**Background**

Road verges, ditch banks and orchard terraces are often too steep for a ridden machine and too long for a hand mower. Contractors and small towns want a remote-controlled tracked flail mower, so that the operator stands on safe ground. A family firm will build about 60 a year, each to one customer's order. Owners keep such a machine for many years and repair it themselves, often far from a dealer.

**Goals**

- Mow grass and light scrub in a swath of at least 1.05 m. The cutting height must be settable from 25 mm or lower to 50 mm or higher.
- Mow across banks of up to 45 degrees, with the operator up to 80 m away.
- Follow uneven ground: the cutting head must lean at least 8 degrees to either side of the carrier.
- Lift the head at least 200 mm clear of the ground for kerbs and ramps.
- Travel between plots at 7 km/h or more.
- Mow for four hours without a stop for energy. There is no mains supply on site.

**Constraints**

- It travels on a light trailer: at most 2.75 m long, 1.55 m wide and 1.25 m high with the head fitted and lowered, and at most 900 kg ready for work.
- Ground clearance under the carrier is at least 120 mm.
- If the radio link is lost or any stop is pressed, the tracks must halt and hold, and the cutter must lose its drive. There must be a stop at each end of the machine.
- A dead machine must be recoverable by towing.
- It works outdoors in dust, wet grass and flying stones. Wearing parts must change with hand tools.
- It is a middle-priced product. The maker is a sheet-metal, welding and turning shop, with no budget for moulds, dies or castings of its own. Two fitters build each machine.

The designer's answer:

**What a 45 degree bank asks for**

I plan on a working mass of 790 kg. Along a 45 degree slope its weight pulls with 790 x 9.81 x sin 45 = 5.5 kN, so the drive must exceed that even if the machine turns uphill. Across the slope it tips about the outer ends of the lower track's lugs. They bear on the ground out to 588 mm from the middle, so the centre of gravity must stay below 572 mm, as the head draws it 140 x 90 / 790 = 16 mm to the left. Tracks, tanks and pumps therefore go low, and the covers above them are thin sheet.

**Where the energy comes from**

Heavy mowing takes about 15 kW. Four hours need 60 kWh, or some 400 kg of battery at 150 Wh/kg. Leaving out engine, pumps and fuel saves only about 80 kg, so a battery machine passes 900 kg. I choose a bought 20.8 kW petrol V-twin and hydraulics. Hoses reach the tracks and a moving head without shafts, and valves can cut every drive at once.

The fuel tank is filled to 30 litres. At 15 kW and 0.35 kg/kWh the engine burns about 7.1 l/h, which gives 4.2 hours to the last drop; four hours leave 1.6 litres for what the pickup can't reach.

**Keeping oil at the engine's pickup**

An engine bolted to the chassis would lean the full 45 degrees while mowing across. Mine hangs in a cradle on two pillow blocks and levels itself by 25 degrees each way, which leaves 20. A 32/20 cylinder moves it under an inclinometer. Its weaker, pulling side gives 490 mm² x 16 MPa = 7.8 kN. At the shortest lever, 151 mm, that is 1,180 Nm. The swinging unit weighs about 90 kg, and even 200 mm off its axis it would need only 177 Nm.

The blower's cowl swings under a well in a baffle. Their rolled wings lap 4 mm apart, to keep the engine from its own hot air; the intake's temperature has still to be measured.

**Tracks that pull and stay on**

Each track has a bought gearmotor of 12 or 6 cm³ with a 25:1 reduction, rated at 500 Nm. The track's cords run at a radius of 126 mm, so each side pulls 500 / 0.126 = 4.0 kN, and both pull 7.9 kN. In high gear 168 rpm gives 8 km/h. That takes 168 x 150 cm³ = 25 l/min of the 36 that each pump delivers.

In reverse, both runs of a track load the idler with 7.9 kN. A plain tension spring would give way there and let the track jump. I cage the spring at 188 N/mm x 48 mm = 9.0 kN, so it stands fast under the rated pull while the slack run keeps below 0.5 kN, a setting still to be tried. Only a stone in the track or the peak torque of 850 Nm in reverse should then move it. A separate M20 screw behind a hatch sets the tension.

Two 60 x 60 x 4 tubes join the track frames. With the whole weight on one track, 173 mm outside the tub's wall, each takes 7,750 N x 173 mm / 2 = 670 Nm, or 46 MPa. S355 yields at 355 MPa, which leaves room for shocks; the fatigue of the tubes' welds isn't worked out yet.

**Driving the rotor above the stones**

A motor on the rotor's end would stick out about 146 mm beyond the end plate, at a height of 160 mm, where kerbs and stones are. I put it 292.5 mm higher, inboard of the plate, and drive the rotor by three XPZ belts on equal pulleys. The guard then stands out 86 mm.

The 14 cm³ motor gives 36 Nm at 180 bar and 2,850 rpm, or 10.7 kW. Three belts at 16.7 m/s each carry about 214 N of net pull.

Twenty knife pairs at 60 mm pitch, each about 62 mm wide, sweep 19 x 60 + 62 = 1,202 mm. Neighbours stand opposite each other, so their pulls don't bow the tube. Each pair pulls with about 1.5 kN. It swings on a hardened bush that a bolt clamps between two lugs. The rotor is balanced to G6.3.

**A head that lifts, tips and rolls**

Two 32/16 cylinders pull up a pair of arms. At 160 bar they give 19.3 kN, and at their worst lever of 87 mm 1,680 Nm. The 140 kg head, taken as centred over the rotor, pulls hardest when fully raised with the top link drawn in. There it rises by about 0.51 m per radian of the arms, which takes 700 Nm.

Arms alone raise the hitch pins by only 118 mm. A hydraulic top link draws in by 35 mm. Together they tip the head by about 22 degrees, so its lowest edge clears the ground by about 260 mm. With the skids at the highest cut it is about 220 mm.

In work a valve opens the lift cylinders to the tank, and the head rides on a 75 mm roller. It rolls by 10 degrees each way on one 40 mm pin. Motor and belts put its weight left of that pin, so a coil spring presses the right side down with 24 x 32 = 768 N at 150 mm, which is 115 Nm, and the head lifts level.

**Sixty a year from plate and bar**

No part of our own needs a mould or a die. Chassis, frames and head are mostly laser-cut S355 of 4 to 12 mm, folded where that saves a weld. The front wall is 10 mm because it takes the top link's pull. Covers are 2 mm DC01, tanks 2.5 mm S235. Hubs, pins and track rollers are turned.

Welding pulls bores out of line, so the idler hub, its fork and the yoke's boss are bored after welding, and the rotor's journals are turned true. Engine, pumps, gearmotors, tracks, cylinders, valves, bearings and radio are bought.

**Stopping without the controller**

A two-channel safety relay feeds all valves, the starter and the ignition. Either stop button, or the receiver when the radio is lost, opens it without the controller. The pumps centre and the spring-applied brakes close. A hand pump on the manifold opens the brakes for towing by two eyes at the rear.

**Hoses across moving joints**

The pump's hoses to the manifold cross near the engine's tilt axis. The travel hoses roll in loops behind the pump, and the 38 mm suction hose runs in a bow that straightens at full tilt. Five quick couplers under the nose release the hoses of rotor motor and top link.

**Building and repairing it**

The chassis is welded with both track frames and coated. Lift, wheels and tracks follow, then the tanks, and the complete power unit drops in from above. The head is built apart and pinned on, and the covers come last. Each pair of knives changes with one bolt. A jack screw tensions the belts, and the front engine bridge unbolts so that the fuel tank can come out.

**Check against the brief**

- Swath: met, 1,202 mm. Cutting height: met, about 20, 40 or 60 mm in three steps.
- Mowing across 45 degrees: not shown. The height of the centre of gravity has to be worked out, and tipping, grip and engine oil tested.
- Radio range: met by the receiver's rating, 100 m.
- Lean of the head: met, 10 degrees each way. Lift: met, about 220 mm at the highest cut, with the head hanging level.
- Travel speed: met, 8 km/h. Four hours: not shown, 4.2 by estimate, to be tested; if it falls short, the tank must grow.
- Size: met, about 2,466 long over flap and rear stop button, 1,372 wide over guard and bolts, 1,108 high at the antenna. Mass: planned at 790 kg, to be weighed.
- Ground clearance: met, 134 mm under the tank's bolt heads.
- Stops and towing: met in layout, but missed for the rotor's run-down, which has no brake yet. The stopping distance and the brakes' hold on a bank are to be tested.
- Hand-tool repair: met for knives, belts, skids and sprockets; missed for pressed-in bearings and bushes, which need a press. Track rollers are sold complete with bearings and axle, and idlers with their bearings. A screw puller and driving sleeves for the idler's axle and the other seats are to come with each machine; they aren't in the model yet and have still to be tried on all of them.
- Dust, wet grass and flying stones: not shown. Bearings are sealed and the head has a flap, but spray and thrown stones are to be tested.
- Volume and trade: met, with no mould, die or casting of our own. Two fitters: the first build has to be timed. Price: not costed; the parts must be priced before release.

These weak spots remain:

- Facing straight downhill with the head fully raised, the machine tips at an estimated 42 degrees, so the head must go down before the edge of a bank, where the tub pitches faster than the head sinks, and stay down. A fore-and-aft inclinometer on the right deck, read through the radio receiver, is to make the controller lower the head and block its lift well short of that angle; a tilt test has to set the point, and the controller's program has to be proved.
- The cradle levels only sideways. Straight up or down a bank the engine leans with the machine, and its oil switch may stop it. The engine's maker has to state the lean it bears, and the controller must keep within that.
- The head at full load takes 13 kW of oil power and a 45 degree climb at 4 km/h takes 6.1 kW. With losses that is more than the engine gives, so the operator must slow down. The controller should ease the travel pumps before the engine stalls; how is still open.
- After a stop the rotor runs down freely, which I count as missed. It must get a brake that acts when the current goes, spares the belts and can be released by hand to turn the rotor for new knives. Its torque, heat and place have to be worked out from the rotor's inertia, and the run-down must be timed.

The model below still lacks the rotor's brake. I won't release the machine without it, nor before the tilt test has set the slope limit and the puller and its sleeves have been tried.

design.py (build123d, millimetres) builds the pieces and their assembly, and ends with product, the parts list, where each made piece names the folder of its shop programs. Its other words: bodies: what moves as one, the first standing still; joins: how the copies of a body hold; joints: a tree, each at 0 in the pose drawn; stops: copies that meet at the end of a range; loops: pins that close a linkage; couples: gears, screws, belts and cables; rolls: how it runs on the floor; springs: their two ends; cables: drawn only; order: each copy with the way it comes from, and how far; show: about six seconds of the product at work; along: threaded on before the wire is fixed; yearly: how many are made in a year; spec: the ratings, loads, sizes and flows of such a product; drives: what moves each axis; tools: tool points with their payload. Part 1 of 6:

FILE: design.py
"""Radio-controlled tracked flail mower. x points to its left, y to the rear, z up; the floor is z = 0."""

from math import acos, atan, atan2, cos, degrees, dist, pi, radians, sin, sqrt, tan

from build123d import *


SIDES = (1, -1)  # left, right
X, Y, Z = Vector(1, 0, 0), Vector(0, 1, 0), Vector(0, 0, 1)
CUT = Mode.SUBTRACT
CLEAR = {3: 3.4, 5: 5.5, 6: 6.6, 8: 9, 10: 11, 12: 13.5, 14: 15.5, 16: 17.5}  # ISO 273 clearance holes
LASER_PLAY = 0.3  # a pin or tube in a laser-cut hole
WELD_PLAY = 0.6  # a side, where something moves in a weldment
STACK_PLAY = 0.3  # a side, where a stack slides between welded and coated plates
PANEL_HOLE, CLINCH_HOLE = 7.5, 8.7  # for M6 in folded sheet, and for an M6 clinch nut
RING_GRIP, BORE_GRIP = 0.02, 0.01  # a ball bearing's outer ring in N7, its inner ring on k5
PIN_PLAY = 0.05  # a turned pin in its bush or eye
BORE_STOCK = 0.4  # a side, in seats that are bored after welding
END_THREAD, AXLE_THREAD, PIN_THREAD = 30, 25, 18  # depths of the tapped holes in shafts, axles and pins
TUBE_WALL = 3  # square tube

# Running gear; points are (y, z), widths are measured from the middle of the track
TRACK_X, TRACK_W, LINKS = 500, 200, 38  # rubber track 200 x 72 x 38
CARCASS, CORD, LUG_H, HORN_H = 20, 15, 22, 20
IDLER, IDLER_R, IDLER_T = (90, 150), 108, 25
SPROCKET, SPROCKET_R, SPROCKET_T, TEETH, TOOTH_H = (1048, 258), 111, 20, 11, 18
ROLLER_R, ROLLER_PITCH, ROLLER_HALF = 55, 190, 62
ROLLERS = [(330 + ROLLER_PITCH * k, LUG_H + CARCASS + ROLLER_R) for k in range(4)]
FRAME_HALF, FRAME_T, DRIVE_PLATE_T, CHEEK_T = 74, 6, 12, 10
FRAME_TOP = ((268, 222), (855, 305))
HATCH_BOLTS = [(y, z) for y in (472, 676) for z in (162, 236)]
HATCH_WINDOW = (566, 664, 152, 246)  # a spanner swings 43 degrees on the tension screw and its locknut
STRIP_T, STRIP_TOP, AXLE_RECESS = 3, 155, 36
HUB_D, HUB_FLANGE, HUB_PCD, HUB_BOLTS = 140, 175, 157, 8  # mini-excavator final drive
AXLE_D, COLLAR_L, IDLER_AXLE_D, IDLER_COLLAR_L, IDLER_HUB_D = 20, 27, 30, 16, 76
# Outside each wheel bearing lie a grease-packed shaft seal, which runs on the collar, and the collar's flange, which shuts the bore to a labyrinth gap
SEAL_W, SEAL_GAP, SEAL_LAND, ROLLER_LIP, IDLER_LIP, LABYRINTH = 7, 0.5, 9, 28, 38, 0.5
B6204, B6205, B6206, B2207 = (20, 28.6, 47, 14), (25, 33.6, 52, 15), (30, 40.4, 62, 16), (35, 46, 72, 23)  # bore, inner ring, outside, width
IDLER_CLIP = (65, 2.15, 2)  # DIN 472 62: groove's diameter and width, ring's thickness
FORK_HALF, FORK_T, FORK_BACK, FORK_BACK_T, FORK_Z = 63, 8, 218, 12, (122, 202)
# The recoil spring, 188 N/mm, is caged at 9 kN: the idler stands fast under twice the rated pull of 4 kN, and the track's tension is set apart from it.
SPRING_Z, SPRING_OD, SPRING_WIRE, SPRING_FITTED, SPRING_FREE, SPRING_COILS = 171, 80, 15, 265, 313, 10
SEAT_D, SEAT_T, SEAT_RECESS, RECOIL, SPRING_WALL_Y, SPRING_WALL_T = 76, 10, 6, 40, 545, 20
TIE_BORE, TIE_DEPTH, TIE_THREAD, TENSION_L, RECESS_D = 35, 90, 62, 110, 21
RAIL = (9, 12, 100, 262)  # wide, high, from, to
CHEEK_TIE_T = 6

# Chassis
TUB_X, TUB_T, TUB_Z, TUB_NOSE, TUB_CHIN, TUB_LOW = 327, 5, 140, 20, 66, 505
FLOOR = TUB_Z + TUB_T
FRONT_Y, REAR_Y = 126, 1240  # front faces of the two end walls
FRONT_T = 10  # takes the pull of the top link
FRONT_BACK = FRONT_Y + FRONT_T
FRONT_TOP = 582
CROSS_TUBES, CROSS_Z, CROSS_SIZE, CROSS_WALL = (385, 876), 200, 60, 4
DECK_Z, DECK_RISE, DECK_T = 377.5, 0.135, 3  # the decks follow the upper run of the tracks
DECK_ANGLE = degrees(atan(DECK_RISE))
BUMPER = [(1245, 448), (1388, 468), (1380, 315), (1335, 312)]
BUMPER_HALF = 497
TOW_EYE_T = 12

# Hood; the section's points are (x, z)
SKIN, SKIN_R, SHUT_LINE = 2, 3, 3
WAIST, SHOULDER, ROOF = (500, 824), (462, 937), (390, 1014)
NOSE_Y, NOSE_X, NOSE_Z, BROW = 124, 435, (533, 589), (533, 925)
CHEEK_Y, CENTRE_HALF, SILL_Y = 567, 177, 200
VISOR, CAP_FRONT, CAP_REAR = (777, 1054), (815, 833), (917, 970, 1043)
ROOF_END, TAIL_Y = 1315, 1378
SCREEN_LOW, SCREEN_HIGH = (165, 238, 662), (150, 533, 880)
NOSE_SCREW, APRON_SCREW_X, TAIL_SCREW, FLANK_SCREW = (286, 562), 320, (300, 845), (1081, 848)
LAMP_X, LAMP_SCREWS = 258, 65
BEACON, PRECLEANER, ANTENNA, REAR_STOP_Z = (0, 1096), (100, 1185), (235, 1105), 892
PANEL_X, PANEL_NOSE_X, PANEL_KNEE, PANEL_SEAM, PANEL_TOP, PANEL_LIP_X = 525, 452, 507, 838, 822, 462
PANEL_NOSE_SCREWS, PANEL_TAIL_SCREWS = [(432, 400), (345, 505)], [(506, 555), (506, 725)]
PANEL_TOP_SCREWS, PANEL_SILL_SCREW = [(476, 810), (476, 870)], (819, 453)
PANEL_STAY_SCREW, STAY_D = (405, 610), 14
EDGE_SCREW, ANGLE_LEG, ANGLE_RIM = 20, 36, 17  # behind a front panel's edge, and the angle that it is screwed to
HOOK_X, HOOK_T, HOOK_DEPTH = 380, 4, 6
BAR, BAR_Z, POST_X, FOOT_T, FOOT_BOLTS = 30, 918, 437, 5, 36  # hood frame
BAR_BOSS_D, BAR_THREAD, TAB_T, TIE_Z, TIE_ROOM = 12, 12, 6, (590, 830), 9
LOUVRES, LOUVRE_Z, LOUVRE_PITCH, LOUVRE_TIP, LOUVRE_HALF = 6, 497, 53, 1384, 495
SHORT_LOUVRES, PIPE_GAP = (3, 4), 120  # these two rows leave room for the tail pipe
GRILLE_BOLTS = [(x, 484) for x in (-440, -280, 280, 440)]
# The engine's blower draws only from the room over a baffle, which has its own slots in cap and tail; its hot air leaves by louvres, flanks and floor
BAFFLE_Z, BAFFLE_T, BAFFLE_BACK, DUCT_D = BAR_Z + BAR / 2, 1.5, 1290, 254
# A cowl on the engine swings under a well in the baffle. Their wings are rolled about the tilt's axis and lap each other over the whole tilt, without touching
COWL_R, COWL_HALF, COWL_GAP, COWL_END_GAP, WING_ANGLES, COWL_SCREW = 264, 138, 4, 3, (27, 54), 98  # the angles are from upright
WELL_R, WELL_HALF, WELL_X, WELL_LAP, WELL_LEG = COWL_R + BAFFLE_T + COWL_GAP, COWL_HALF + COWL_END_GAP, 125, 12, 42
BAFFLE_LOOM, BAFFLE_BOLT_X, BAFFLE_SCREW, VENT_BOLT_X = (-395, 895), 250, (300, 1310), 25
CANISTER, CANISTER_AT, CANISTER_BOLTS, VENT_OUTLET = (80, 150, 56), (215, 1010), 85, (365, 800)

# Lift and hitch; points are (y, z)
LIFT, HITCH, ANCHOR, ROD_EYE = (65, 200), (-155, 190), (79, 450), (-65, 190)
LIFT_RANGE, LIFT_T, LIFT_BOLTS = (-20, 32), 8, [(75, 382), (75, 286)]
LIFT_COVER = [(-25, 394), (-27, 488), (63, 518), (124, 518)]
SHAFT_D, SPACER, LIFT_TUBE_D, LIFT_TUBE_HALF = 30, (35, 2), 60, 318
ARM_X, ARM_T, HITCH_PIN_D, EYE_W, EYE_PIN_D, EYE_LUG_T = 240, 15, 25, 20, 16, 8
LINK_FOOT, LINK_HEAD, LINK_GAP, LINK_PIN_D, LINK_RANGE = (-44, 400), (-429, 472), 37, 19, (-35, 55)  # ISO 730 category 1 pins
# The cylinders' own ends are the stops: closed, they keep the top link clear of the couplers and their hoses. The length between the eyes, and from the barrel's eye to its floor
LIFT_CLOSED, LIFT_FLOOR, LINK_CLOSED, LINK_FLOOR = 229, 36, dist(LINK_FOOT, LINK_HEAD) + LINK_RANGE[0], 75
RING_D, RING_WIRE, RING_STUD, RING_HOLE, RING_Z = 32, 1.6, 12, 3.5, 13  # a split ring in the head of each top link pin
LUG_HOLES = [(-45, 345 - 52 * k) for k in range(4)]
CYLINDER_X, ANCHOR_SPIGOT = 160, 24
ROLL_Z, ROLL_RANGE, ROLL_PIN_D, PEG_X, PEG_D = 190, 10, 40, 150, 22
PAD_D, PAD_T, PEG_WASHER, PEG_THREAD = 60, 5.5, (40, 8), 22
YOKE_Y, YOKE_T, YOKE_H, BOSS_D, BOSS_L, BUSH_FLANGE = -376, 10, 110, 64, 72, 3
YOKE_R, RIB_T, RIB_W = 24, 8, 60
# Motor and belts put the head's centre 90 mm left of the roll pin. A spring of 24 N/mm presses its right side down with as much, so it lifts level
BALANCE, BALANCE_OD, BALANCE_WIRE, BALANCE_FITTED, BALANCE_FREE, BALANCE_COILS = (-150, -420), 42, 6, 130, 162, 12  # at (x, y)
BALANCE_ARM_W, BALANCE_ARM_T, BALANCE_SEAT = 70, 10, (28, 24)
BALANCE_BOLTS = [(BALANCE[0] + s * 18, -326) for s in SIDES]
COUPLERS, COUPLER_Z, MANIFOLD_BOLTS = (-114, -67, -20, 94, 138), 553, (-153, 40)
COUPLER_L, LINK_COUPLER_L, COUPLER_HOLE, COUPLER_SEAL_T = 222, 106, 36, 2

# Flail head; points are (y, z)
HEAD_HALF, END_T, SHELL_T = 628, 6, 4
END_X = HEAD_HALF + END_T
SHELL = [(-1043, 146), (-1043, 170), (-790, 360), (-592, 360), (-396, 140)]
ROTOR, BELT_CENTRES, PULLEY_D, PULLEY_X, PULLEY_W, GROOVE_PITCH = (-710, 160), 292.5, 112, 660, 40, 12  # three XPZ 937 belts carry 11 kW
MOTOR = (ROTOR[0], ROTOR[1] + BELT_CENTRES)
MOTOR_BOLTS, MOTOR_PLATE_Z, MOTOR_PLATE_T, JACK = [(a * 36, b * 42) for a in SIDES for b in SIDES], 378, 8, (590, -774)
MOTOR_SLIDE = 15  # down to fit the belts, up to take up their stretch
ROTOR_TUBE, ROTOR_WALL, ROTOR_HALF, STUB_X, ROTOR_BEARING_X = 101.6, 4, 622, 573, 612
HOUSING_D, HOUSING_PCD, HOUSING_FLANGE, HOUSING_T, DRIVE_D, KEY = 90, 124, 144, 12, 30, (8, 7, 28)  # DIN 6885 key
HOUSING_NOSE, SLIDE_PLAY, BEARING_FLOAT, SLEEVE_D = 30, 0.02, 2, 42  # the outer rings slide in H7
BORE_CLIP, SHAFT_CLIP = (75, 2.65, 2.5), (33, 1.6, 1.5)  # DIN 472 72 and DIN 471 35: groove's diameter and width, ring's thickness
STUB_D, JOURNAL_STOCK, WEIGHT_X, WEIGHT_T, WEIGHT_R, WEIGHT_ANGLE = 44, 1.5, 586, 8, 62, 60
KEY_DEPTH, KEYWAY_TO = 4, DRIVE_D / 2 + 3.3
KNIVES, KNIFE_PITCH, KNIFE_STAGGER, KNIFE_CIRCLE = 20, 60, 72, 76
KNIFE_T, KNIFE_W, KNIFE_SHANK, KNIFE_WING, KNIFE_SPLAY, KNIFE_BEVEL, KNIFE_LAND = 4, 34, 28, 46, 42, 30, 0.6
KNIFE_HEEL, KNIFE_GAP, KNIFE_LUG_T, KNIFE_BUSH_D = 5, 9.6, 8, 20
# Each pair of lugs is welded with a setting bush bolted between them. The knife's bush then just slides in, and the bolt clamps lugs and bush solid
KNIFE_BUSH_L, KNIFE_BOLT_L, KNIFE_THREAD = KNIFE_GAP - 0.05, 55, 30  # ISO 4014: the plain shank lies in both shear planes
SLOT_W, SLOT_STRAP, SLOT_STRAP_T, PLUG_WELD = 46, (58, 76, 130), 4, (16, 96)  # the strap: half its width, from, to; the plug weld: across, height
GUARD_X, GUARD_HALF, GUARD_Z, GUARD_BOLTS = 720, 114, (84, 548), [(ROTOR[0] + s * 130, z) for s in SIDES for z in (158, 366)]
TOWER_X, TOWER_T, TOWER_KNEE, TOWER_TOP, TOWER_BACK, TOWER_BACK_T = 200, 8, (433, 340), 516, -382, 12
SKID_Z, SKID_T, SKID_BOLTS, SKID_STEP = 20, 8, [(-888, 44), (-472, 44)], 20
GROUND_ROLLER_D, GROUND_WALL, GROUND_ROLLER_Y, GROUND_TUBE_HALF, GROUND_BEARING_X = 75, 4, -530, 575, 593
FLAP_ROD, FLAP_ROD_D, KNUCKLE_D, KNUCKLE_WALL, KNUCKLE_L, KNUCKLE_PITCH = (-1036, 134), 12, 18, 2.5, 60, 238
KNUCKLES, FLAP_LUG_T, FLAP_LUG_R, FLAP_THREAD = [(k - 2.5) * KNUCKLE_PITCH for k in range(6)], 5, 11, 14

# Engine bay
TILT_Z, TILT_RANGE, CRANK_Y, ENGINE_Z, CRADLE_T, CRADLE_Y = 650, 25, 990, 574, 8, (682, 1178)
PILLOW_Y, PILLOW_H, PILLOW_BOLTS, BRIDGE = (645, 1215), 42.9, 60.5, 50  # UCP206
SLEEVE = (20, 3)  # keeps a bolt from crushing the bridge
LOOM_HOLE, ENGINE_LOOM_HOLE, LOOM_HOLE_D = (270, 450), (720, 495), 60
TUB_HIGH = TILT_Z - PILLOW_H - BRIDGE
BRIDGE_BOLTS = [(PILLOW_Y[0] + s * 22, 525) for s in SIDES]
TILT_Y, TILT_ANCHOR, TILT_EYE = 866, (-290, 436), (130, 464)  # (x, z)
TILT_CLOSED, TILT_FLOOR = 328, 32  # on a slope steeper than the tilt, the cylinder's own ends stop the engine short of the well
ENGINE_BOLTS, ENGINE_PILOT, CRANK_D, PUMP_SHAFT_D, SCREEN_RIM = 90, 88, 28.575, 19, 285
BELL_H, BELL_FLANGE, BELL_PCD, PUMP_PILOT, PUMP_BOLTS, PUMP_THREAD = 107, 13, 152, 82.55, 53.2, 22  # SAE A two-bolt flange
COUPLING_D, COUPLING_HUB, COUPLING_GAP, CRANK_SHOULDER = 65, 35, 20, 14  # jaw coupling size 28
PUMP_Z = ENGINE_Z - CRADLE_T - BELL_H
SILENCER, SILENCER_BOLT_X, SENSOR = (1128, 504), 125, (100, 726)
EXHAUST_PORT, EXHAUST_BOLTS, EXHAUST_FLANGE, PIPE_D = (70, -288, 100), 30, 8, 32  # on a cylinder that points along -y
SHIELD_DROP, SHIELD_BOLT_X, SHIELD_HALF, SHIELD_T = 63, 90, 210, 1
PUMP_PORTS, PUMP_PORT_Y = [(38, -219, 20), (16, -269, 16), (-52, -87, 16), (56, -159, 12)], -65  # (x, z, diameter): head, cylinders, case drain, charge pressure
TRAVEL_TAILS, TRAVEL_TAIL_X, TRAVEL_TAIL_Z = {1: (76, 120), -1: (98, 142)}, 56, -83  # behind the pump, for each side's motor: their y, and where they end
SUCTION_TAIL_Y = -132
TANK_T, TANK_Z, TANK_FOOT, PIPE_WALL = 2.5, 152, 17, 2
OIL_TANK, FUEL_TANK = (140, 352, 382, 280), (420, 843, 306, 275)  # from, to, top, half the width: 26 and 34 litres to the brim
OIL_PORTS, OIL_BAFFLE_X = [(-210, 290), (200, 300), (-130, 290), (-130, 220), (240, 210)], -70  # return, filler, and three for leak oil
# The dipstick's mark is at 24 litres. What the oil gains when hot, or sends toward the middle on a slope of 45 degrees, rises in a dome under the breather
DOME, DOME_D, DOME_H, BREATHER = (0, 266), 160, 128, (0, 300)
SUCTION, SUCTION_Z, SUCTION_END, SUCTION_D, SUCTION_R = (0, 246, 195), 340, 388, 40, 60  # its mouth lies low in the middle of the tank, 120 deep or more on any slope
FUEL_PORT = (170, 480)
FUEL_VENTS = [(-235, 458), (235, 805)]  # in opposite corners, so that one is over the fuel across a slope or along it; a float shuts the other
TANK_DRAINS, DRAIN_D, DRAIN_PITCH, DRAIN_SPIGOT, DRAIN_H = [(140, 246), (140, 710)], 16, 1.5, 22, 9
NECK, NECK_D, NECK_RISE, NECK_R, NECK_BEND, NECK_RUN = (-215, 720), 50, 166, 75, 50, 365  # its mouth is outside the right panel, across from battery and isolator
ULLAGE, STUB_H = 19, 55  # the filler's stub reaches so far under the tank's top: filling ends at 30 litres, and 4.3 litres of air stay for the fuel to swell into
HOSE_WALL, HOSE_LAP, NECK_START, CLIP_T, CLIP_W = 5, 45, 15, 0.7, 12  # a hose joins stub and neck, so that the tank bears no load of the neck's
NECK_BRACKET, NECK_BRACKET_T, NECK_BRACKET_W, NECK_BOLTS = (226, 298), 5, 72, (673, 713)  # along the neck; the bolts' heights on the hood post
PORT_D, PORT_PITCH, PORT_STUD, BOSS_H = 33, 2, 16, 18  # M33 x 2
MANIFOLD_HALF, COILS = 210, [-180 + 40 * k for k in range(10)]  # and its solenoids
BATTERY, BATTERY_AT, STRAP_BOLTS = (207, 175, 175), (420, 1060), 160
COOLER_DROP, COOLER_V, COOLER_BOLTS, COOLER_FEET, CORE_H, FAN_D = 125, 192, (135, 115), [(400, 480), (520, 480)], 48, 240  # under the screen, and along it
# A shroud round the fan seals on the intake tray when the bonnet is shut, so that the cooler draws only outside air
SHROUD, SHROUD_T, SHROUD_SCREWS, TRIM_WALL, TRIM_GRIP, TRIM_BULB, TRIM_SQUEEZE = (142, 134), 1.5, (108, 110), 3, 8, 8, 2
BOX, BOX_AT, BOX_WALL, BOX_BOLTS = (150, 200, 64), (-418, 520), 3, (62, 109)
GLANDS = {"roof": (-50, 38, 1, 16), "receiver": (-24, 38, 1, 16), "relay": (2, 20, 1, 16), "engine": (42, 38, 1, 25),  # x, height, rear or front wall, thread
          "valves": (-40, 38, -1, 25), "supply": (2, 20, -1, 16), "fan": (40, 38, -1, 16)}  # those for relay and supply are level with their terminals' mouths
BOARD, BOARD_T, BOARD_HOLES, BOARD_Z = (126, 156), 1.6, [(s * 58, y) for s in SIDES for y in (-73, 0, 73)], 11
PLUG_X, PLUG_ROWS, PLUG_H, SUPPLY_Y, INPUT_Y, INPUT_X = 55, (55, 41, 27, 13, -13, -27, -41, -55), 12, -68, 69, (-42, 14, 34)
RELAY_PLUG, LIGHT_PLUG, FAN_PLUG, TERMINAL_PITCH, TERMINAL_MOUTH = (5, 68), (14, 6), (22, -68), 5.08, (5.3, 6)  # a terminal's mouth: ahead of its pins, and over the board
RECEIVER_AT, RECEIVER_BOLTS, ISOLATOR_AT, ISOLATOR_BOLTS = (-425, 1130), 80, (490, 668), 30
FUSE_AT, CHARGE_FUSE_AT, FUSE_BOLTS, RELAY_AT, RELAY_BOLTS = (420, 520), (492, 900), 40, (-425, 965), 55
SLOPE_SENSOR_AT, SENSOR_BOLTS = (-350, 965), 26  # it lies along the machine and is set to zero on a level floor


# Places and small geometry

def place(point, z, x=None):
    """A piece's origin at point, its z along z."""
    return Location(Plane(origin=point, x_dir=x, z_dir=z))


def side_view(x=0):
    """Sketch plane for (y, z); it extrudes to the left."""
    return Plane.YZ.offset(x)


def front_view(y=0):
    """Sketch plane for (x, z); it extrudes forward."""
    return Plane.XZ.offset(-y)


def between(a, b, u):
    """The second coordinate of the line a-b where its first is u."""
    return a[1] + (b[1] - a[1]) * (u - a[0]) / (b[0] - a[0])


def polar(centre, r, angle):
    return centre[0] + r * cos(radians(angle)), centre[1] + r * sin(radians(angle))


def bolt_circle(centre, d, count):
    return [polar(centre, d / 2, 360 * (k + 0.5) / count) for k in range(count)]


def corners(u, v):
    return [(a * u, b * v) for a in SIDES for b in SIDES]


def pair(v):
    return [(0, v), (0, -v)]


def mirrored(half):
    """A symmetric outline from the points of its left half."""
    return [*half, *[(-p[0], *p[1:]) for p in reversed(half)]]


def deck_z(y):
    return DECK_Z + DECK_RISE * (y - FRONT_BACK)


def deck(x, y):
    """The top of a deck at (x, y)."""
    return Plane(origin=(x, y, deck_z(y)), x_dir=X, z_dir=(0, -DECK_RISE, 1))


def flank_x(z):
    return between(WAIST[::-1], SHOULDER[::-1], z)


def shoulder_x(z):
    return between(SHOULDER[::-1], ROOF[::-1], z)


def slope_z(y):
    return between((NOSE_Y, NOSE_Z[1]), BROW, y)


def ramp(a, b, x=0):
    """The plane that holds the x direction and the line a-b in (y, z), with its origin at a and its second axis toward b."""
    return Plane(origin=(x, *a), x_dir=X, z_dir=X.cross(Vector(0, b[0] - a[0], b[1] - a[1])))


def flank(s):
    """The hood's flank: along the machine, and up from the waist."""
    up = Vector(s * (SHOULDER[0] - WAIST[0]), 0, SHOULDER[1] - WAIST[1])
    return Plane(origin=(s * WAIST[0], 0, WAIST[1]), x_dir=Y, z_dir=Y.cross(up))


SLOPE = ramp((NOSE_Y, NOSE_Z[1]), BROW)
CROWN = ramp(BROW, (CAP_FRONT[0] - SHUT_LINE, SHOULDER[1]))
CAP_FACE = ramp((CAP_FRONT[0], SHOULDER[1]), VISOR)
SCREEN = ramp(SCREEN_LOW[1:], SCREEN_HIGH[1:])
SCREEN_L = dist(SCREEN_LOW[1:], SCREEN_HIGH[1:])
STOP_AT, KNOB_AT, LAMP_AT = 36, SCREEN_L - 30, 68  # along the screen, and up the cap's face
SCREEN_SCREWS = [(s * 120, v) for v in (STOP_AT, KNOB_AT) for s in SIDES]
COOLER = SCREEN.shift_origin(SCREEN.from_local_coords((0, COOLER_V))).offset(-COOLER_DROP)


# Features

def outline(*points, mode=Mode.ADD):
    """A polygon in the current sketch; a third number rounds that corner."""
    with BuildSketch(mode=Mode.PRIVATE) as shape:
        Polygon(*[p[:2] for p in points], align=None)
        for p in points:
            if len(p) > 2:
                fillet(shape.vertices().sort_by_distance((*p[:2], 0))[0], p[2])
    add(shape.sketch, mode=mode)


def holes(d, *points):
    """Round holes in the current sketch."""
    with Locations(*points):
        Circle(d / 2, mode=CUT)


def lever(a, ra, b, rb):
    """Two rounds and their tangents in the current sketch."""
    way, spread = degrees(atan2(b[1] - a[1], b[0] - a[0])), degrees(acos((ra - rb) / dist(a, b)))
    with BuildSketch(mode=Mode.PRIVATE) as shape:
        with BuildLine():
            ThreePointArc(polar(a, ra, way + spread), polar(a, ra, way + 180), polar(a, ra, way - spread))
            ThreePointArc(polar(b, rb, way - spread), polar(b, rb, way), polar(b, rb, way + spread))
            for s in SIDES:
                Line(polar(a, ra, way + s * spread), polar(b, rb, way + s * spread))
        make_face()
    add(shape.sketch)


def pierce(plane, d, *points, depth=10):
    """Holes square to plane, depth to each side of it."""
    with BuildSketch(plane, mode=Mode.PRIVATE) as shape:
        with Locations(*points):
            Circle(d / 2)
    extrude(shape.sketch, amount=depth, both=True, mode=CUT)


def slots(plane, width, *lines, depth=6):
    """Round-ended slots square to plane, each given by its two tips."""
    with BuildSketch(plane, mode=Mode.PRIVATE) as shape:
        for a, b in lines:
            with Locations(((a[0] + b[0]) / 2, (a[1] + b[1]) / 2)):
                SlotOverall(dist(a, b), width, rotation=degrees(atan2(b[1] - a[1], b[0] - a[0])))
    extrude(shape.sketch, amount=depth, both=True, mode=CUT)


def curved_slot(centre, r, start, turn, width):
    """A round-ended slot along an arc, in the current sketch."""
    with BuildSketch(mode=Mode.PRIVATE) as shape:
        with BuildLine():
            for s, end in zip(SIDES, (start + turn, start)):
                ThreePointArc(*[polar(centre, r + s * width / 2, start + turn * k / 2) for k in range(3)])
                ThreePointArc(*[polar(polar(centre, r, end), width / 2, end + s * 90 * k) for k in range(3)])
        make_face()
    add(shape.sketch)


def window(plane, *points, depth=10):
    """An opening square to plane."""
    with BuildSketch(plane, mode=Mode.PRIVATE) as shape:
        outline(*points)
    extrude(shape.sketch, amount=depth, both=True, mode=CUT)


def turned(*profile, mode=Mode.ADD):
    """A (radius, z) profile revolved about z."""
    with BuildSketch(Plane.XZ, mode=Mode.PRIVATE) as shape:
        Polygon(*profile, align=None)
    revolve(shape.sketch, Axis.Z, mode=mode)


def peg(d, start, way, length, mode=Mode.ADD):
    """A cylinder from start along way."""
    with Locations(place(start, way)):
        Cylinder(d / 2, length, align=(Align.CENTER, Align.CENTER, Align.MIN), mode=mode)


def block(xs, ys, zs, r=0, mode=Mode.ADD):
    """A box between these limits; r rounds its upright edges."""
    with BuildSketch(Plane.XY.offset(zs[0]), mode=Mode.PRIVATE) as shape:
        with Locations((sum(xs) / 2, sum(ys) / 2)):
            RectangleRounded(xs[1] - xs[0], ys[1] - ys[0], r) if r else Rectangle(xs[1] - xs[0], ys[1] - ys[0])
    extrude(shape.sketch, amount=zs[1] - zs[0], mode=mode)


def hexagon(across, z0, z1, mode=Mode.ADD):
    with BuildSketch(Plane.XY.offset(z0), mode=Mode.PRIVATE) as shape:
        RegularPolygon(across / 2, 6, major_radius=False)
    extrude(shape.sketch, amount=z1 - z0, mode=mode)


def tapped_hole(d, depth, z, way=-1):
    """A blind threaded hole on the z axis, from the face at z; the drill runs 4 pitches deeper."""
    core, end = (d - PITCHES[d]) / 2, depth + 4 * PITCHES[d]
    turned(*[(r, z + way * h) for r, h in [(0, 0), (d / 2, 0), (d / 2, depth), (core, depth), (core, end), (0, end + core * tan(radians(20)))]], mode=CUT)


def edges_of(points):
    return list(zip(points, points[1:] + points[:1]))


def strip(profile, x0, x1):
    """The facets of a (y, z) profile that runs from x0 to x1."""
    return [[(x0, *a), (x1, *a), (x1, *b), (x0, *b)] for a, b in zip(profile, profile[1:])]


def channel(profile, y0, y1):
    """The facets of an (x, z) profile that runs from y0 to y1."""
    return [[(a[0], y0, a[1]), (a[0], y1, a[1]), (b[0], y1, b[1]), (b[0], y0, b[1])] for a, b in zip(profile, profile[1:])]


def handed(s, *facets):
    """Facets of the left side, for side s."""
    return [[(s * x, y, z) for x, y, z in facet] for facet in facets]


def shared_edge(first, second):
    """The numbers of the edges along which two facets meet."""
    for i, (a, b) in enumerate(edges_of(first)):
        way = (b - a).normalized()
        for k, ends in enumerate(edges_of(second)):
            runs = sorted((p - a).dot(way) for p in ends)
            if all((p - a).cross(way).length < 0.01 for p in ends) and min(runs[1], (b - a).length) - max(runs[0], 0) > 1:
                return i, k


def fold(t, r, out, *facets):
    """Folded sheet, t thick behind its facets, with bends of inside radius r. The first facet looks toward out.
    Each other one is a flange of the first before it that it meets; where else two meet, a seam stays open for the weld."""
    seam, normals, back, bends = 0.25, [], {}, []
    facets = [[Vector(p) for p in facet] for facet in facets]
    for k, facet in enumerate(facets):
        normal = sum((a.cross(b) for a, b in edges_of(facet)), Vector()).normalized()
        near = [j for j in range(k) if shared_edge(facets[j], facet)]
        if near:
            (a, b), (c, d) = (edges_of(f)[i] for f, i in zip((facets[near[0]], facet), shared_edge(facets[near[0]], facet)))
        if (b - a).dot(d - c) > 0 if near else normal.dot(out) < 0:
            facet.reverse()
            normal = -normal
        normals.append(normal)
        for j in near:
            i, e = shared_edge(facets[j], facet)
            a, b = edges_of(facets[j])[i]
            angle, convex = normals[j].get_angle(normal), normals[j].cross(normal).dot(b - a) > 0
            reach = tan(radians(angle / 2))
            back[j, i] = back[k, e] = (r + t * convex) * reach if j == near[0] else t * convex * reach + seam
            bends += [(j, i, k, e, angle, convex)] * (j == near[0])
    flats = []
    for k, facet in enumerate(facets):
        inward = [normals[k].cross(b - a).normalized() for a, b in edges_of(facet)]
        flat = []
        for i, p in enumerate(facet):
            (m, u), (n, v) = [(inward[e], back.get((k, e), 0)) for e in ((i - 1) % len(facet), i)]
            flat.append(p + (m * (u - v * m.dot(n)) + n * (v - u * m.dot(n))) / (1 - m.dot(n) ** 2))
        flats.append(flat)
        extrude(Face(Wire.make_polygon(flat)), amount=t, dir=-normals[k])
    for j, i, k, e, angle, convex in bends:
        (a, b), (c, d) = edges_of(flats[j])[i], edges_of(flats[k])[e]
        way, n = (b - a).normalized(), normals[j]
        relief = lambda f, edge: t * ((f, edge % len(flats[f])) in back)
        start = a + way * max(relief(j, i - 1), (d - a).dot(way) + relief(k, e + 1))
        end = a + way * min((b - a).length - relief(j, i + 1), (c - a).dot(way) - relief(k, e - 1))
        section = Face(Wire.make_polygon([start, end, end - n * t, start - n * t]))
        revolve(section, Axis(a - n * (r + t), way) if convex else Axis(a + n * r, -way), angle)


def tube(d, wall, length):
    """Round tube along z from 0."""
    with BuildPart() as p:
        with BuildSketch():
            Circle(d / 2)
            Circle(d / 2 - wall, mode=CUT)
        extrude(amount=length)
    return p.part


def box_section(size, wall, half):
    """Square tube along x, half to each side, in the current part."""
    with BuildSketch(side_view(), mode=Mode.PRIVATE) as shape:
        RectangleRounded(size, size, 2 * wall)
        RectangleRounded(size - 2 * wall, size - 2 * wall, wall, mode=CUT)
    extrude(shape.sketch, amount=half, both=True)


def bush(bore, outside, length, flange=0):
    """A bush that enters its seat along -z; the seat's mouth is z = 0."""
    r, R, c = bore / 2, outside / 2, 0.5
    top = BUSH_FLANGE * bool(flange)
    rim = [(R, 0), (flange / 2, 0), (flange / 2, top - c), (flange / 2 - c, top)] if flange else [(R, -c), (R - c, 0)]
    with BuildPart() as p:
        turned((r + c, -length), (R - c, -length), (R, c - length), *rim, (r + c, top), (r, top - c), (r, c - length))
    return p.part


def headed_pin(d, grip):
    """A pin that enters along -z, with an M8 hole for its end washer."""
    r, head, length = (d - PIN_PLAY) / 2, d / 2 + 5, grip + 0.5
    with BuildPart() as p:
        turned((0, 6), (head - 1, 6), (head, 5), (head, 0), (r, 0), (r, 1 - length), (r - 1, -length), (0, -length))
        tapped_hole(8, PIN_THREAD, -length, 1)
    return p.part


# Standard parts

PITCHES = {3: 0.5, 4: 0.7, 5: 0.8, 6: 1, 8: 1.25, 10: 1.5, 12: 1.75, 14: 2, 16: 2, 20: 2.5}
SPANNER = {5: 8, 6: 10, 8: 13, 10: 16, 12: 18, 14: 21, 16: 24, 20: 30}
BOLT_HEAD = {6: 4, 8: 5.3, 10: 6.4, 12: 7.5, 14: 8.8, 16: 10, 20: 12.5}


def shank(d, length):
    turned((0, 0), (d / 2, 0), (d / 2, 0.6 - length), (d / 2 - 0.6, -length), (0, -length))


def make_hex_bolt(d, length):
    with BuildPart() as p:
        hexagon(SPANNER[d], 0, BOLT_HEAD[d])
        shank(d, length)
    return p.part


def make_cap_screw(d, length):
    with BuildPart() as p:
        peg({3: 5.5, 4: 7, 5: 8.5, 6: 10, 8: 13, 10: 16}[d], (0, 0, 0), Z, d)
        hexagon(0.8 * d, 0.45 * d, d, CUT)
        shank(d, length)
    return p.part


def make_button_screw(d, length):
    r, h = {5: (4.75, 2.75), 6: (5.25, 3.3)}[d]
    with BuildPart() as p:
        turned((0, 0), (r, 0), (r, 0.15 * h), (0.8 * r, 0.6 * h), (0.48 * r, h), (0, h))
        hexagon(0.6 * d, 0.4 * h, h, CUT)
        shank(d, length)
    return p.part


def make_set_screw(d, length):
    with BuildPart() as p:
        shank(d, length)
        hexagon(d / 2, -d / 2, 0, CUT)
    return p.part


def make_nut(d, locking=True):
    h = {5: 4.7, 6: 5.2, 8: 6.8, 10: 8.4, 12: 10.8, 14: 12.8, 20: 18}[d]
    with BuildPart() as p:
        hexagon(SPANNER[d], 0, h)
        if locking:
            turned((0, h), (0.47 * SPANNER[d], h), (0.4 * SPANNER[d], h + 0.3 * d), (0, h + 0.3 * d))
        pierce(Plane.XY, d, (0, 0), depth=2 * d)
    return p.part


def make_washer(d):
    bore, outside, t = {6: (6.4, 18, 1.6), 8: (8.4, 16, 1.6), 12: (13, 24, 2.5), 14: (15, 28, 2.5)}[d]
    return tube(outside, (outside - bore) / 2, t)


def make_clinch_nut():
    with BuildPart() as p:
        turned((3, -0.9), (4.35, -0.9), (4.35, 0), (5.5, 0), (5.5, 4), (3, 4))
    return p.part


def make_grease_nipple():
    with BuildPart() as p:
        turned((0, 0), (2.5, 0), (2.5, 5), (3.25, 6.5), (3.25, 8), (2, 9.5), (0, 9.5))
        hexagon(7, 0, 3)
        shank(6, 5.5)
    return p.part


def make_inner_ring(size):
    return tube(size[1], (size[1] - size[0]) / 2, size[3])


def make_outer_ring(size):
    return tube(size[2], (size[2] - size[1]) / 2 - 0.05, size[3])


def make_circlip(bore, outside, t):
    """Drawn without its ears"""
    with BuildPart() as p:
        add(tube(outside, (outside - bore) / 2, t))
        block((0, outside), (-bore / 12, bore / 12), (0, t), mode=CUT)
    return p.part


# Hood and panels

def make_bonnet_half(s):
    nose, brow, waist = Vector(NOSE_X, NOSE_Y, NOSE_Z[1]), Vector(flank_x(BROW[1]), *BROW), Vector(WAIST[0], CHEEK_Y, WAIST[1])
    cheek = (brow - nose).cross(waist - nose)
    chin = nose + Vector(cheek.Z / cheek.X, 0, -1) * (NOSE_Z[1] - NOSE_Z[0])
    end = Vector(SHOULDER[0], CAP_FRONT[0] - SHUT_LINE, SHOULDER[1])
    inner = lambda p: (CENTRE_HALF, p.Y, p.Z)
    with BuildPart() as p:
        fold(SKIN, SKIN_R, Z, *handed(s,
             [inner(nose), nose, brow, inner(brow)],
             [inner(chin), chin, nose, inner(nose)],
             [inner(brow), brow, end, inner(end)],
             [nose, chin, waist, brow],
             [brow, waist, (WAIST[0], CAP_FRONT[1] - SHUT_LINE, WAIST[1]), end],
             *strip([(end.Y, end.Z), (end.Y, BAR_Z - BAR / 2)], 200, 440)))
        # Gills beside the brow, on the slope and on the cheek
        slots(SLOPE, 7, *[((s * (381 + 5 * abs(k - 6)), 330 + 16 * k), (s * (440 + 0.9 * k), 330 + 16 * k)) for k in range(10)])
        gills = Plane(origin=(s * brow.X, *BROW), x_dir=(s * (waist.X - chin.X), waist.Y - chin.Y, waist.Z - chin.Z), z_dir=(cheek.X, s * cheek.Y, s * cheek.Z))
        tips = lambda z, y0, y1: [tuple(gills.to_local_coords(Vector(s * (nose.X - ((y - nose.Y) * cheek.Y + (z - nose.Z) * cheek.Z) / cheek.X), y, z)))[:2] for y in (y0, y1)]
        slots(gills, 5, *[tips(884 - 10 * k, 503 - 12 * k, min(524 + 4 * k, 608 - 21 * k)) for k in range(10)])
        slots(front_view(NOSE_Y), PANEL_HOLE, [(s * NOSE_SCREW[0], NOSE_SCREW[1] + d) for d in (-14, 14)], depth=3)
        seat = BAR_Z + 5  # a notch that drops onto a screw head of the cap
        window(front_view(end.Y), *[(s * APRON_SCREW_X + u, *q) for u, *q in mirrored([(8, BAR_Z - BAR), (8, seat, 5)])], depth=3)
    return p.part


def make_bonnet_hook():
    """Stands on the front wall and hooks behind it, so that the bonnet stays with its screws out."""
    under = lambda y: (y, slope_z(y) - SKIN / SLOPE.z_dir.Z)
    y, low = FRONT_Y + 3, FRONT_TOP - HOOK_DEPTH
    with BuildPart() as p:
        with BuildSketch(side_view()):
            outline((y, FRONT_TOP), under(y), under(165), (150, low, 3), (FRONT_BACK + 2, low), (FRONT_BACK + 0.4, FRONT_TOP))
        extrude(amount=HOOK_T)
    return p.part


def make_bonnet_sill():
    with BuildPart() as p:
        with BuildSketch():
            outline(*mirrored([(CENTRE_HALF, 0), (CENTRE_HALF, dist((NOSE_Y, NOSE_Z[1]), (SILL_Y, slope_z(SILL_Y))))]))
        extrude(amount=-SKIN)
    return p.part


def make_bonnet_crown():
    with BuildPart() as p:
        with BuildSketch():
            outline(*mirrored([(CENTRE_HALF, 0), (CENTRE_HALF, dist(BROW, (CAP_FRONT[0] - SHUT_LINE, SHOULDER[1])))]))
        extrude(amount=-SKIN)
    return p.part


def make_intake_tray():
    """The recess in the bonnet's slope; its rim lies under the skin."""
    sunk = SLOPE.z_dir * -SKIN
    low, high = Vector(SCREEN_LOW), Vector(SCREEN_HIGH)
    rim_low = Vector(CENTRE_HALF, SILL_Y, slope_z(SILL_Y)) + sunk
    rim_high = rim_low + SLOPE.y_dir * ((BROW[0] - rim_low.Y) / SLOPE.y_dir.Y)
    reveal = (rim_high - rim_low).cross(high - rim_low)
    low -= X * ((low - rim_low).dot(reveal) / reveal.X)
    wall = [low, rim_low, rim_high, high]
    with BuildPart() as p:
        fold(SKIN, SKIN_R, Z, mirrored([tuple(low), tuple(high)]), mirrored([tuple(rim_low), tuple(low)]), mirrored([tuple(high), tuple(rim_high)]), wall, *handed(-1, wall))
        window(SCREEN, *mirrored([(138, 66, 10), (128, SCREEN_L - 48, 10)]), depth=3)
        pierce(SCREEN, 22.3, (0, STOP_AT), depth=3)
        pierce(SCREEN, CLINCH_HOLE, (0, KNOB_AT), *SCREEN_SCREWS, depth=3)
        slots(front_view(BROW[0]), 3.5, *[((s * 4, z), (s * 138, z)) for s in SIDES for z in (892, 902, 912)], depth=3)
    return p.part


def make_screen():
    """Perforated, with a plain ring over the cooler's fan."""
    pitch, ring, centre = 10, (84, 98), (0, COOLER_V)
    grid = [((i + k % 2 / 2) * pitch, 71 + k * pitch * sin(pi / 3)) for k in range(29) for i in range(-13, 14)]
    with BuildPart() as p:
        with BuildSketch():
            outline(*mirrored([(159, 6, 5), (144, SCREEN_L - 6, 5)]))
            holes(54, (0, STOP_AT + 2))
            holes(PANEL_HOLE, (0, KNOB_AT), *SCREEN_SCREWS)
        extrude(amount=SKIN)
        mesh = [q for q in grid if abs(q[0]) < 128 and not ring[0] < dist(q, centre) < ring[1]]
        add([Solid.make_cylinder(4, SKIN, Plane(q)) for q in mesh], mode=CUT)
    return p.part


def hood_sides(top_front, top_rear, shoulder, waist):
    """Shoulder and flank facets of both sides; shoulder and waist are (front y, rear y)."""
    a, b = [(SHOULDER[0], y, SHOULDER[1]) for y in shoulder]
    facets = [top_front, top_rear, b, a], [a, b, (WAIST[0], waist[1], WAIST[1]), (WAIST[0], waist[0], WAIST[1])]
    return [*facets, *handed(-1, *facets)]


def make_cap():
    visor, crest = (shoulder_x(VISOR[1]), *VISOR), (ROOF[0], CAP_REAR[0], ROOF[1])
    with BuildPart() as p:
        fold(SKIN, SKIN_R, Z, mirrored([visor, crest]), *hood_sides(visor, crest, (CAP_FRONT[0], CAP_REAR[1]), (CAP_FRONT[1], CAP_REAR[2])))
    return p.part


def make_cap_face():
    """Lies inside the cap's front edge; its apron is screwed to the hood frame."""
    top, foot = VISOR[1] - 4, (CAP_FRONT[0], SHOULDER[1])
    rows = (27, 56, 85)
    with BuildPart() as p:
        fold(SKIN, SKIN_R, -Y, mirrored([(shoulder_x(top) - SKIN_R - 0.1, between(foot[::-1], VISOR[::-1], top), top), (SHOULDER[0] - SKIN_R - 0.1, *foot)]),
             *strip([foot, (foot[0], BAR_Z - BAR / 2)], -440, 440))
        slots(CAP_FACE, 11, *[((-38, v), (38, v)) for v in rows], *[((s * 60, v), (s * (185 if v == rows[0] else 157), v)) for v in rows for s in SIDES],
              *[((s * 215, 23), (s * 405, 23)) for s in SIDES], *[((s * 354, 57), (s * 378, 57)) for s in SIDES])
        pierce(CAP_FACE, CLEAR[5], *[(s * LAMP_X + e * LAMP_SCREWS, LAMP_AT) for s in SIDES for e in SIDES])
        pierce(CAP_FACE, 12, *[(s * LAMP_X, LAMP_AT) for s in SIDES])
        pierce(front_view(foot[0]), PANEL_HOLE, *[(k * APRON_SCREW_X, BAR_Z) for k in (-1, 0, 1)])
    return p.part


def make_rear_hood():
    front = [y + SHUT_LINE for y in CAP_REAR]
    crest, end = (ROOF[0], front[0], ROOF[1]), (ROOF[0], ROOF_END, ROOF[1])
    with BuildPart() as p:
        fold(SKIN, SKIN_R, Z, mirrored([crest, end]), *hood_sides(crest, end, (front[1], TAIL_Y), (front[2], TAIL_Y)))
        for s in SIDES:
            # Six rows of vents, which lean with the shut line
            slots(flank(s), 5, *[((a + 8 * k, 90 - 13.5 * k), (b + 8 * k, 90 - 13.5 * k)) for k in range(6) for a, b in ((1026, 1046), (1056, 1090), (1102, 1142), (1154, 1204)) if k < 5 or a > 1060])
            pierce(flank(s), PANEL_HOLE, (FLANK_SCREW[0], FLANK_SCREW[1] - WAIST[1]))
        pierce(Plane.XY.offset(ROOF[1]), 12.5, BEACON, ANTENNA)
        pierce(Plane.XY.offset(ROOF[1]), 41, PRECLEANER)
        pierce(Plane.XY.offset(ROOF[1]), CLEAR[5], *bolt_circle(PRECLEANER, 84, 3))
    return p.part


def make_hood_tail():
    """Lies inside the rear hood's rear edge."""
    top, shoulder = ROOF[1] - 1.3, (SHOULDER[0] - SKIN_R, TAIL_Y, SHOULDER[1])
    end = (shoulder_x(top) - SKIN_R - 1, between((ROOF[1], ROOF_END), (SHOULDER[1], TAIL_Y), top), top)
    with BuildPart() as p:
        fold(SKIN, SKIN_R, Y, mirrored([shoulder, (WAIST[0] - SKIN - 0.2, TAIL_Y, WAIST[1])]), mirrored([end, shoulder]))
        pierce(front_view(TAIL_Y), PANEL_HOLE, *mirrored([TAIL_SCREW]))
        pierce(front_view(TAIL_Y), 22.3, (0, REAR_STOP_Z))
        # The engine's cooling air comes in here
        bays = [(s * x, s * (x + 110)) for s in SIDES for x in (50, 175, 300)]
        slots(front_view(TAIL_Y), 9, *[((a, z), (b, z)) for a, b in bays for z in range(864, 925, 15)], depth=3)
        slots(ramp(shoulder[1:], end[1:]), 9, *[((a, v), (b, v)) for a, b in bays[:2] + bays[3:5] for v in range(18, 80, 15)], depth=3)
    return p.part


def panel_point(y, line):
    """A point of the side panels on their "hem", their long "crease" or their "top"."""
    crease = 582 + 0.235 * (y - PANEL_KNEE)
    return {"hem": (PANEL_X, y, deck_z(y) - 28), "crease": (PANEL_X, y, crease), "top": (PANEL_X - 0.14 * (PANEL_TOP - crease), y, PANEL_TOP)}[line]


def panel_facets(y0, y1, top_from):
    """Lower facet, upper facet and top lip."""
    at = panel_point
    return ([at(y0, "hem"), at(y1, "hem"), at(y1, "crease"), at(y0, "crease")], [at(y0, "crease"), at(y1, "crease"), at(y1, "top"), at(top_from, "top")],
            [at(top_from + 8, "top"), at(y1, "top"), (PANEL_LIP_X, y1, PANEL_TOP), (PANEL_LIP_X, top_from + 8, PANEL_TOP)])


def stay_plane(s):
    """The three-cornered facet of a front panel, at its screw; x lies in the plane of the stay's mitre."""
    tip, (y, z) = Vector(PANEL_NOSE_X, FRONT_BACK, NOSE_Z[0]), PANEL_STAY_SCREW
    n = (Vector(panel_point(PANEL_KNEE, "crease")) - tip).cross(Vector(panel_point(CHEEK_Y, "top")) - tip).normalized()
    x, out = tip.X - ((y - tip.Y) * n.Y + (z - tip.Z) * n.Z) / n.X, Vector(s * n.X, n.Y, n.Z)
    return Plane(origin=(s * x, y, z), x_dir=X * s - out * n.X, z_dir=out)


def nose_plane(s):
    """The upright facet at the front of a front panel: rearward from its edge, and the height."""
    along = Vector(s * (PANEL_X - PANEL_NOSE_X), PANEL_KNEE - FRONT_BACK, 0)
    return Plane(origin=(s * PANEL_NOSE_X, FRONT_BACK, 0), x_dir=along, z_dir=along.cross(Z))


NOSE_HEIGHTS = [z for _, z in PANEL_NOSE_SCREWS]


def make_panel_angle():
    """Joins the left front panel to the front wall; turned over, it fits on the right."""
    inside = nose_plane(1).offset(-SKIN)
    a, b = [tuple(inside.from_local_coords((u, 0)))[:2] for u in (0, ANGLE_LEG)]
    heel, toe = (between(a[::-1], b[::-1], FRONT_BACK), FRONT_BACK), (TUB_X + 6, FRONT_BACK)
    low, high = NOSE_HEIGHTS[0] - ANGLE_RIM, NOSE_HEIGHTS[1] + ANGLE_RIM
    with BuildPart() as p:
        fold(SKIN, SKIN_R, -Y, *[[(*c, low), (*d, low), (*d, high), (*c, high)] for c, d in ((toe, heel), (heel, b))])
        pierce(front_view(FRONT_BACK), CLINCH_HOLE, *[(x, z) for x, _ in PANEL_NOSE_SCREWS for z in NOSE_HEIGHTS], depth=3)
        pierce(inside, CLINCH_HOLE, *[(EDGE_SCREW, z) for z in NOSE_HEIGHTS], depth=3)
    return p.part


def make_front_panel(s):
    y, knee = FRONT_BACK, panel_point(PANEL_KNEE, "crease")
    foot, tip = (PANEL_NOSE_X, y, DECK_Z - 1), (PANEL_NOSE_X, y, NOSE_Z[0])
    with BuildPart() as p:
        fold(SKIN, SKIN_R, X * s, *handed(s, *panel_facets(PANEL_KNEE, PANEL_SEAM, CHEEK_Y), [foot, panel_point(PANEL_KNEE, "hem"), knee, tip],
             [tip, knee, panel_point(CHEEK_Y, "top")]))
        window(side_view(s * PANEL_X), (600, 444, 10), (797, 470, 14), (783, 606, 18), (598, 582, 14))
        pierce(side_view(s * PANEL_X), PANEL_HOLE, PANEL_SILL_SCREW)
        pierce(stay_plane(s), PANEL_HOLE, (0, 0))
        if s < 0:  # for the filler neck
            slots(side_view(-PANEL_X), NECK_D + 12, ((NECK[1], 714), (NECK[1], 804)), depth=30)
        pierce(nose_plane(s), PANEL_HOLE, *[(EDGE_SCREW, z) for z in NOSE_HEIGHTS])
        pierce(Plane.XY.offset(PANEL_TOP), PANEL_HOLE, (s * PANEL_TOP_SCREWS[0][0], PANEL_TOP_SCREWS[0][1]))
    return p.part


STAY_MITRE = stay_plane(1).z_dir.get_angle(X)

STAY_L = (stay_plane(1).offset(-SKIN).origin.X - TUB_X + TUB_T) / cos(radians(STAY_MITRE))


def make_panel_stay():
    """From the cooler's bridge to a front panel, whose inner face is z = 0."""
    with BuildPart() as p:
        peg(STAY_D, (0, 0, 0), -Z, STAY_L + STAY_D)
        split(bisect_by=Plane(origin=(0, 0, -STAY_L), z_dir=Z.rotate(Axis.Y, STAY_MITRE)))
        tapped_hole(6, BAR_THREAD, 0)
    return p.part


def make_rear_panel(s):
    y0, y1 = PANEL_SEAM + SHUT_LINE, REAR_Y + TUB_T
    with BuildPart() as p:
        fold(SKIN, SKIN_R, X * s, *handed(s, *panel_facets(y0, y1, y0), [(PANEL_X, y1, 535), (PANEL_X, y1, 742), (490, y1, 742), (490, y1, 535)]))
        pierce(front_view(y1), CLINCH_HOLE, *[(s * x, z) for x, z in PANEL_TAIL_SCREWS], depth=3)
        pierce(Plane.XY.offset(PANEL_TOP), PANEL_HOLE, (s * PANEL_TOP_SCREWS[1][0], PANEL_TOP_SCREWS[1][1]))
    return p.part


def make_hood_bracket():
    """On the left rear panel's lip, inside the rear hood."""
    inside = flank(1).offset(-SKIN)
    low, high = [inside.from_local_coords((0, v)) for v in (0, 42)]
    corner = (between((low.Z, low.X), (high.Z, high.X), PANEL_TOP), PANEL_TOP)
    with BuildPart() as p:
        fold(3, 3, -Z, *channel([(PANEL_LIP_X + 4, PANEL_TOP), corner, (high.X, high.Z)], -15, 15))
        pierce(inside, CLINCH_HOLE, (0, FLANK_SCREW[1] - WAIST[1]), depth=4)
    return p.part


BAR_BOLTS = [s * x for x in (VENT_BOLT_X, BAFFLE_BOLT_X) for s in SIDES]


def make_hood_bar():
    with BuildPart() as p:
        box_section(BAR, TUBE_WALL, POST_X + BAR / 2)
        pierce(front_view(), BAR_BOSS_D + LASER_PLAY, *[(k * APRON_SCREW_X, 0) for k in (-1, 0, 1)], depth=BAR)
        pierce(Plane.XY, CLEAR[5], *[(x, 0) for x in BAR_BOLTS], depth=BAR)
    return p.part


def make_bar_boss():
    """Welded through the bar, to give a screw its length of thread."""
    with BuildPart() as p:
        peg(BAR_BOSS_D, (0, 0, 0), -Z, BAR)
        tapped_hole(6, BAR_THREAD, 0)
    return p.part


BAR_Y = CAP_FRONT[0] + SKIN + BAR / 2
POST_FOOT = deck(0, BAR_Y).offset(FOOT_T)
POST_L = BAR_Z - BAR / 2 - deck_z(BAR_Y) - FOOT_T / POST_FOOT.z_dir.Z
POST_HOLES = [BAR_Z - BAR / 2 - z for z in NECK_BOLTS]  # for the filler neck, which is on the right


def make_hood_post():
    """Along x from its top; the foot is cut to the deck's slope."""
    with BuildPart() as p:
        box_section(BAR, TUBE_WALL, POST_L + BAR)
        split(bisect_by=side_view())
        split(bisect_by=Plane(origin=(POST_L, 0, 0), z_dir=(-1, -DECK_RISE, 0)))
        pierce(front_view(), CLEAR[6], *[(u, 0) for u in POST_HOLES], depth=BAR)
    return p.part


def make_post_foot():
    with BuildPart() as p:
        with BuildSketch():
            RectangleRounded(50, 2 * FOOT_BOLTS + 26, 6)
            holes(CLEAR[8], (0, FOOT_BOLTS), (0, -FOOT_BOLTS))
            holes(10, (0, 0))  # drains the post
        extrude(amount=FOOT_T)
    return p.part


def make_panel_tab():
    with BuildPart() as p:
        with BuildSketch():
            outline((POST_X + BAR / 2, 796, 3), (490, 796, 3), (490, 884, 3), (POST_X + BAR / 2, 884, 3))
            holes(6, *PANEL_TOP_SCREWS)
        extrude(amount=TAB_T)
    return p.part


def make_grille_frame():
    """Carries the louvres, the rear panels and the rear hood."""
    y, shelf, lip = REAR_Y + TUB_T, PANEL_TOP, TAIL_Y - SKIN - 3
    with BuildPart() as p:
        fold(3, 3, -Y, mirrored([(PANEL_X - 2, y, 472), (PANEL_X - 2, y, 750), (508, y, shelf)]), *strip([(y, shelf), (lip, shelf), (lip, TAIL_SCREW[1] + 16)], -440, 440))
        for left, right in ((462, PIPE_GAP + 15), (PIPE_GAP - 15, 15 - PIPE_GAP), (-PIPE_GAP - 15, -462)):
            window(front_view(y), (left, 535, 15), (left, 806, 15), (right, 806, 15), (right, 535, 15))
        pierce(Plane.XY.offset(shelf), CLINCH_HOLE, *mirrored([BAFFLE_SCREW]))
        pierce(front_view(y), CLEAR[8], *GRILLE_BOLTS)
        pierce(front_view(y), PANEL_HOLE, *mirrored(PANEL_TAIL_SCREWS))
        pierce(front_view(lip), CLINCH_HOLE, *mirrored([TAIL_SCREW]))
    return p.part


def make_louvre(half=LOUVRE_HALF):
    """A lip along each edge stiffens the slat."""
    y = REAR_Y + TUB_T + 3
    slat = [(y + 1, LOUVRE_PITCH - 1), (LOUVRE_TIP, 12)]
    end = [(half, *q) for q in (*slat, (LOUVRE_TIP, 0), (y, 0), (y, LOUVRE_PITCH - 12))]
    lips = strip([slat[1], (LOUVRE_TIP, 0)], -half, half) + strip([slat[0], (y + 1, LOUVRE_PITCH - 17)], 45 - half, half - 45)
    with BuildPart() as p:
        fold(SKIN, SKIN_R, Z, *strip(slat, -half, half), end, *handed(-1, end), *lips)
    return p.part


def make_short_louvre():
    return make_louvre((LOUVRE_HALF - PIPE_GAP) / 2)


CANISTER_HOLES = [(CANISTER_AT[0], CANISTER_AT[1] + s * CANISTER_BOLTS) for s in SIDES]
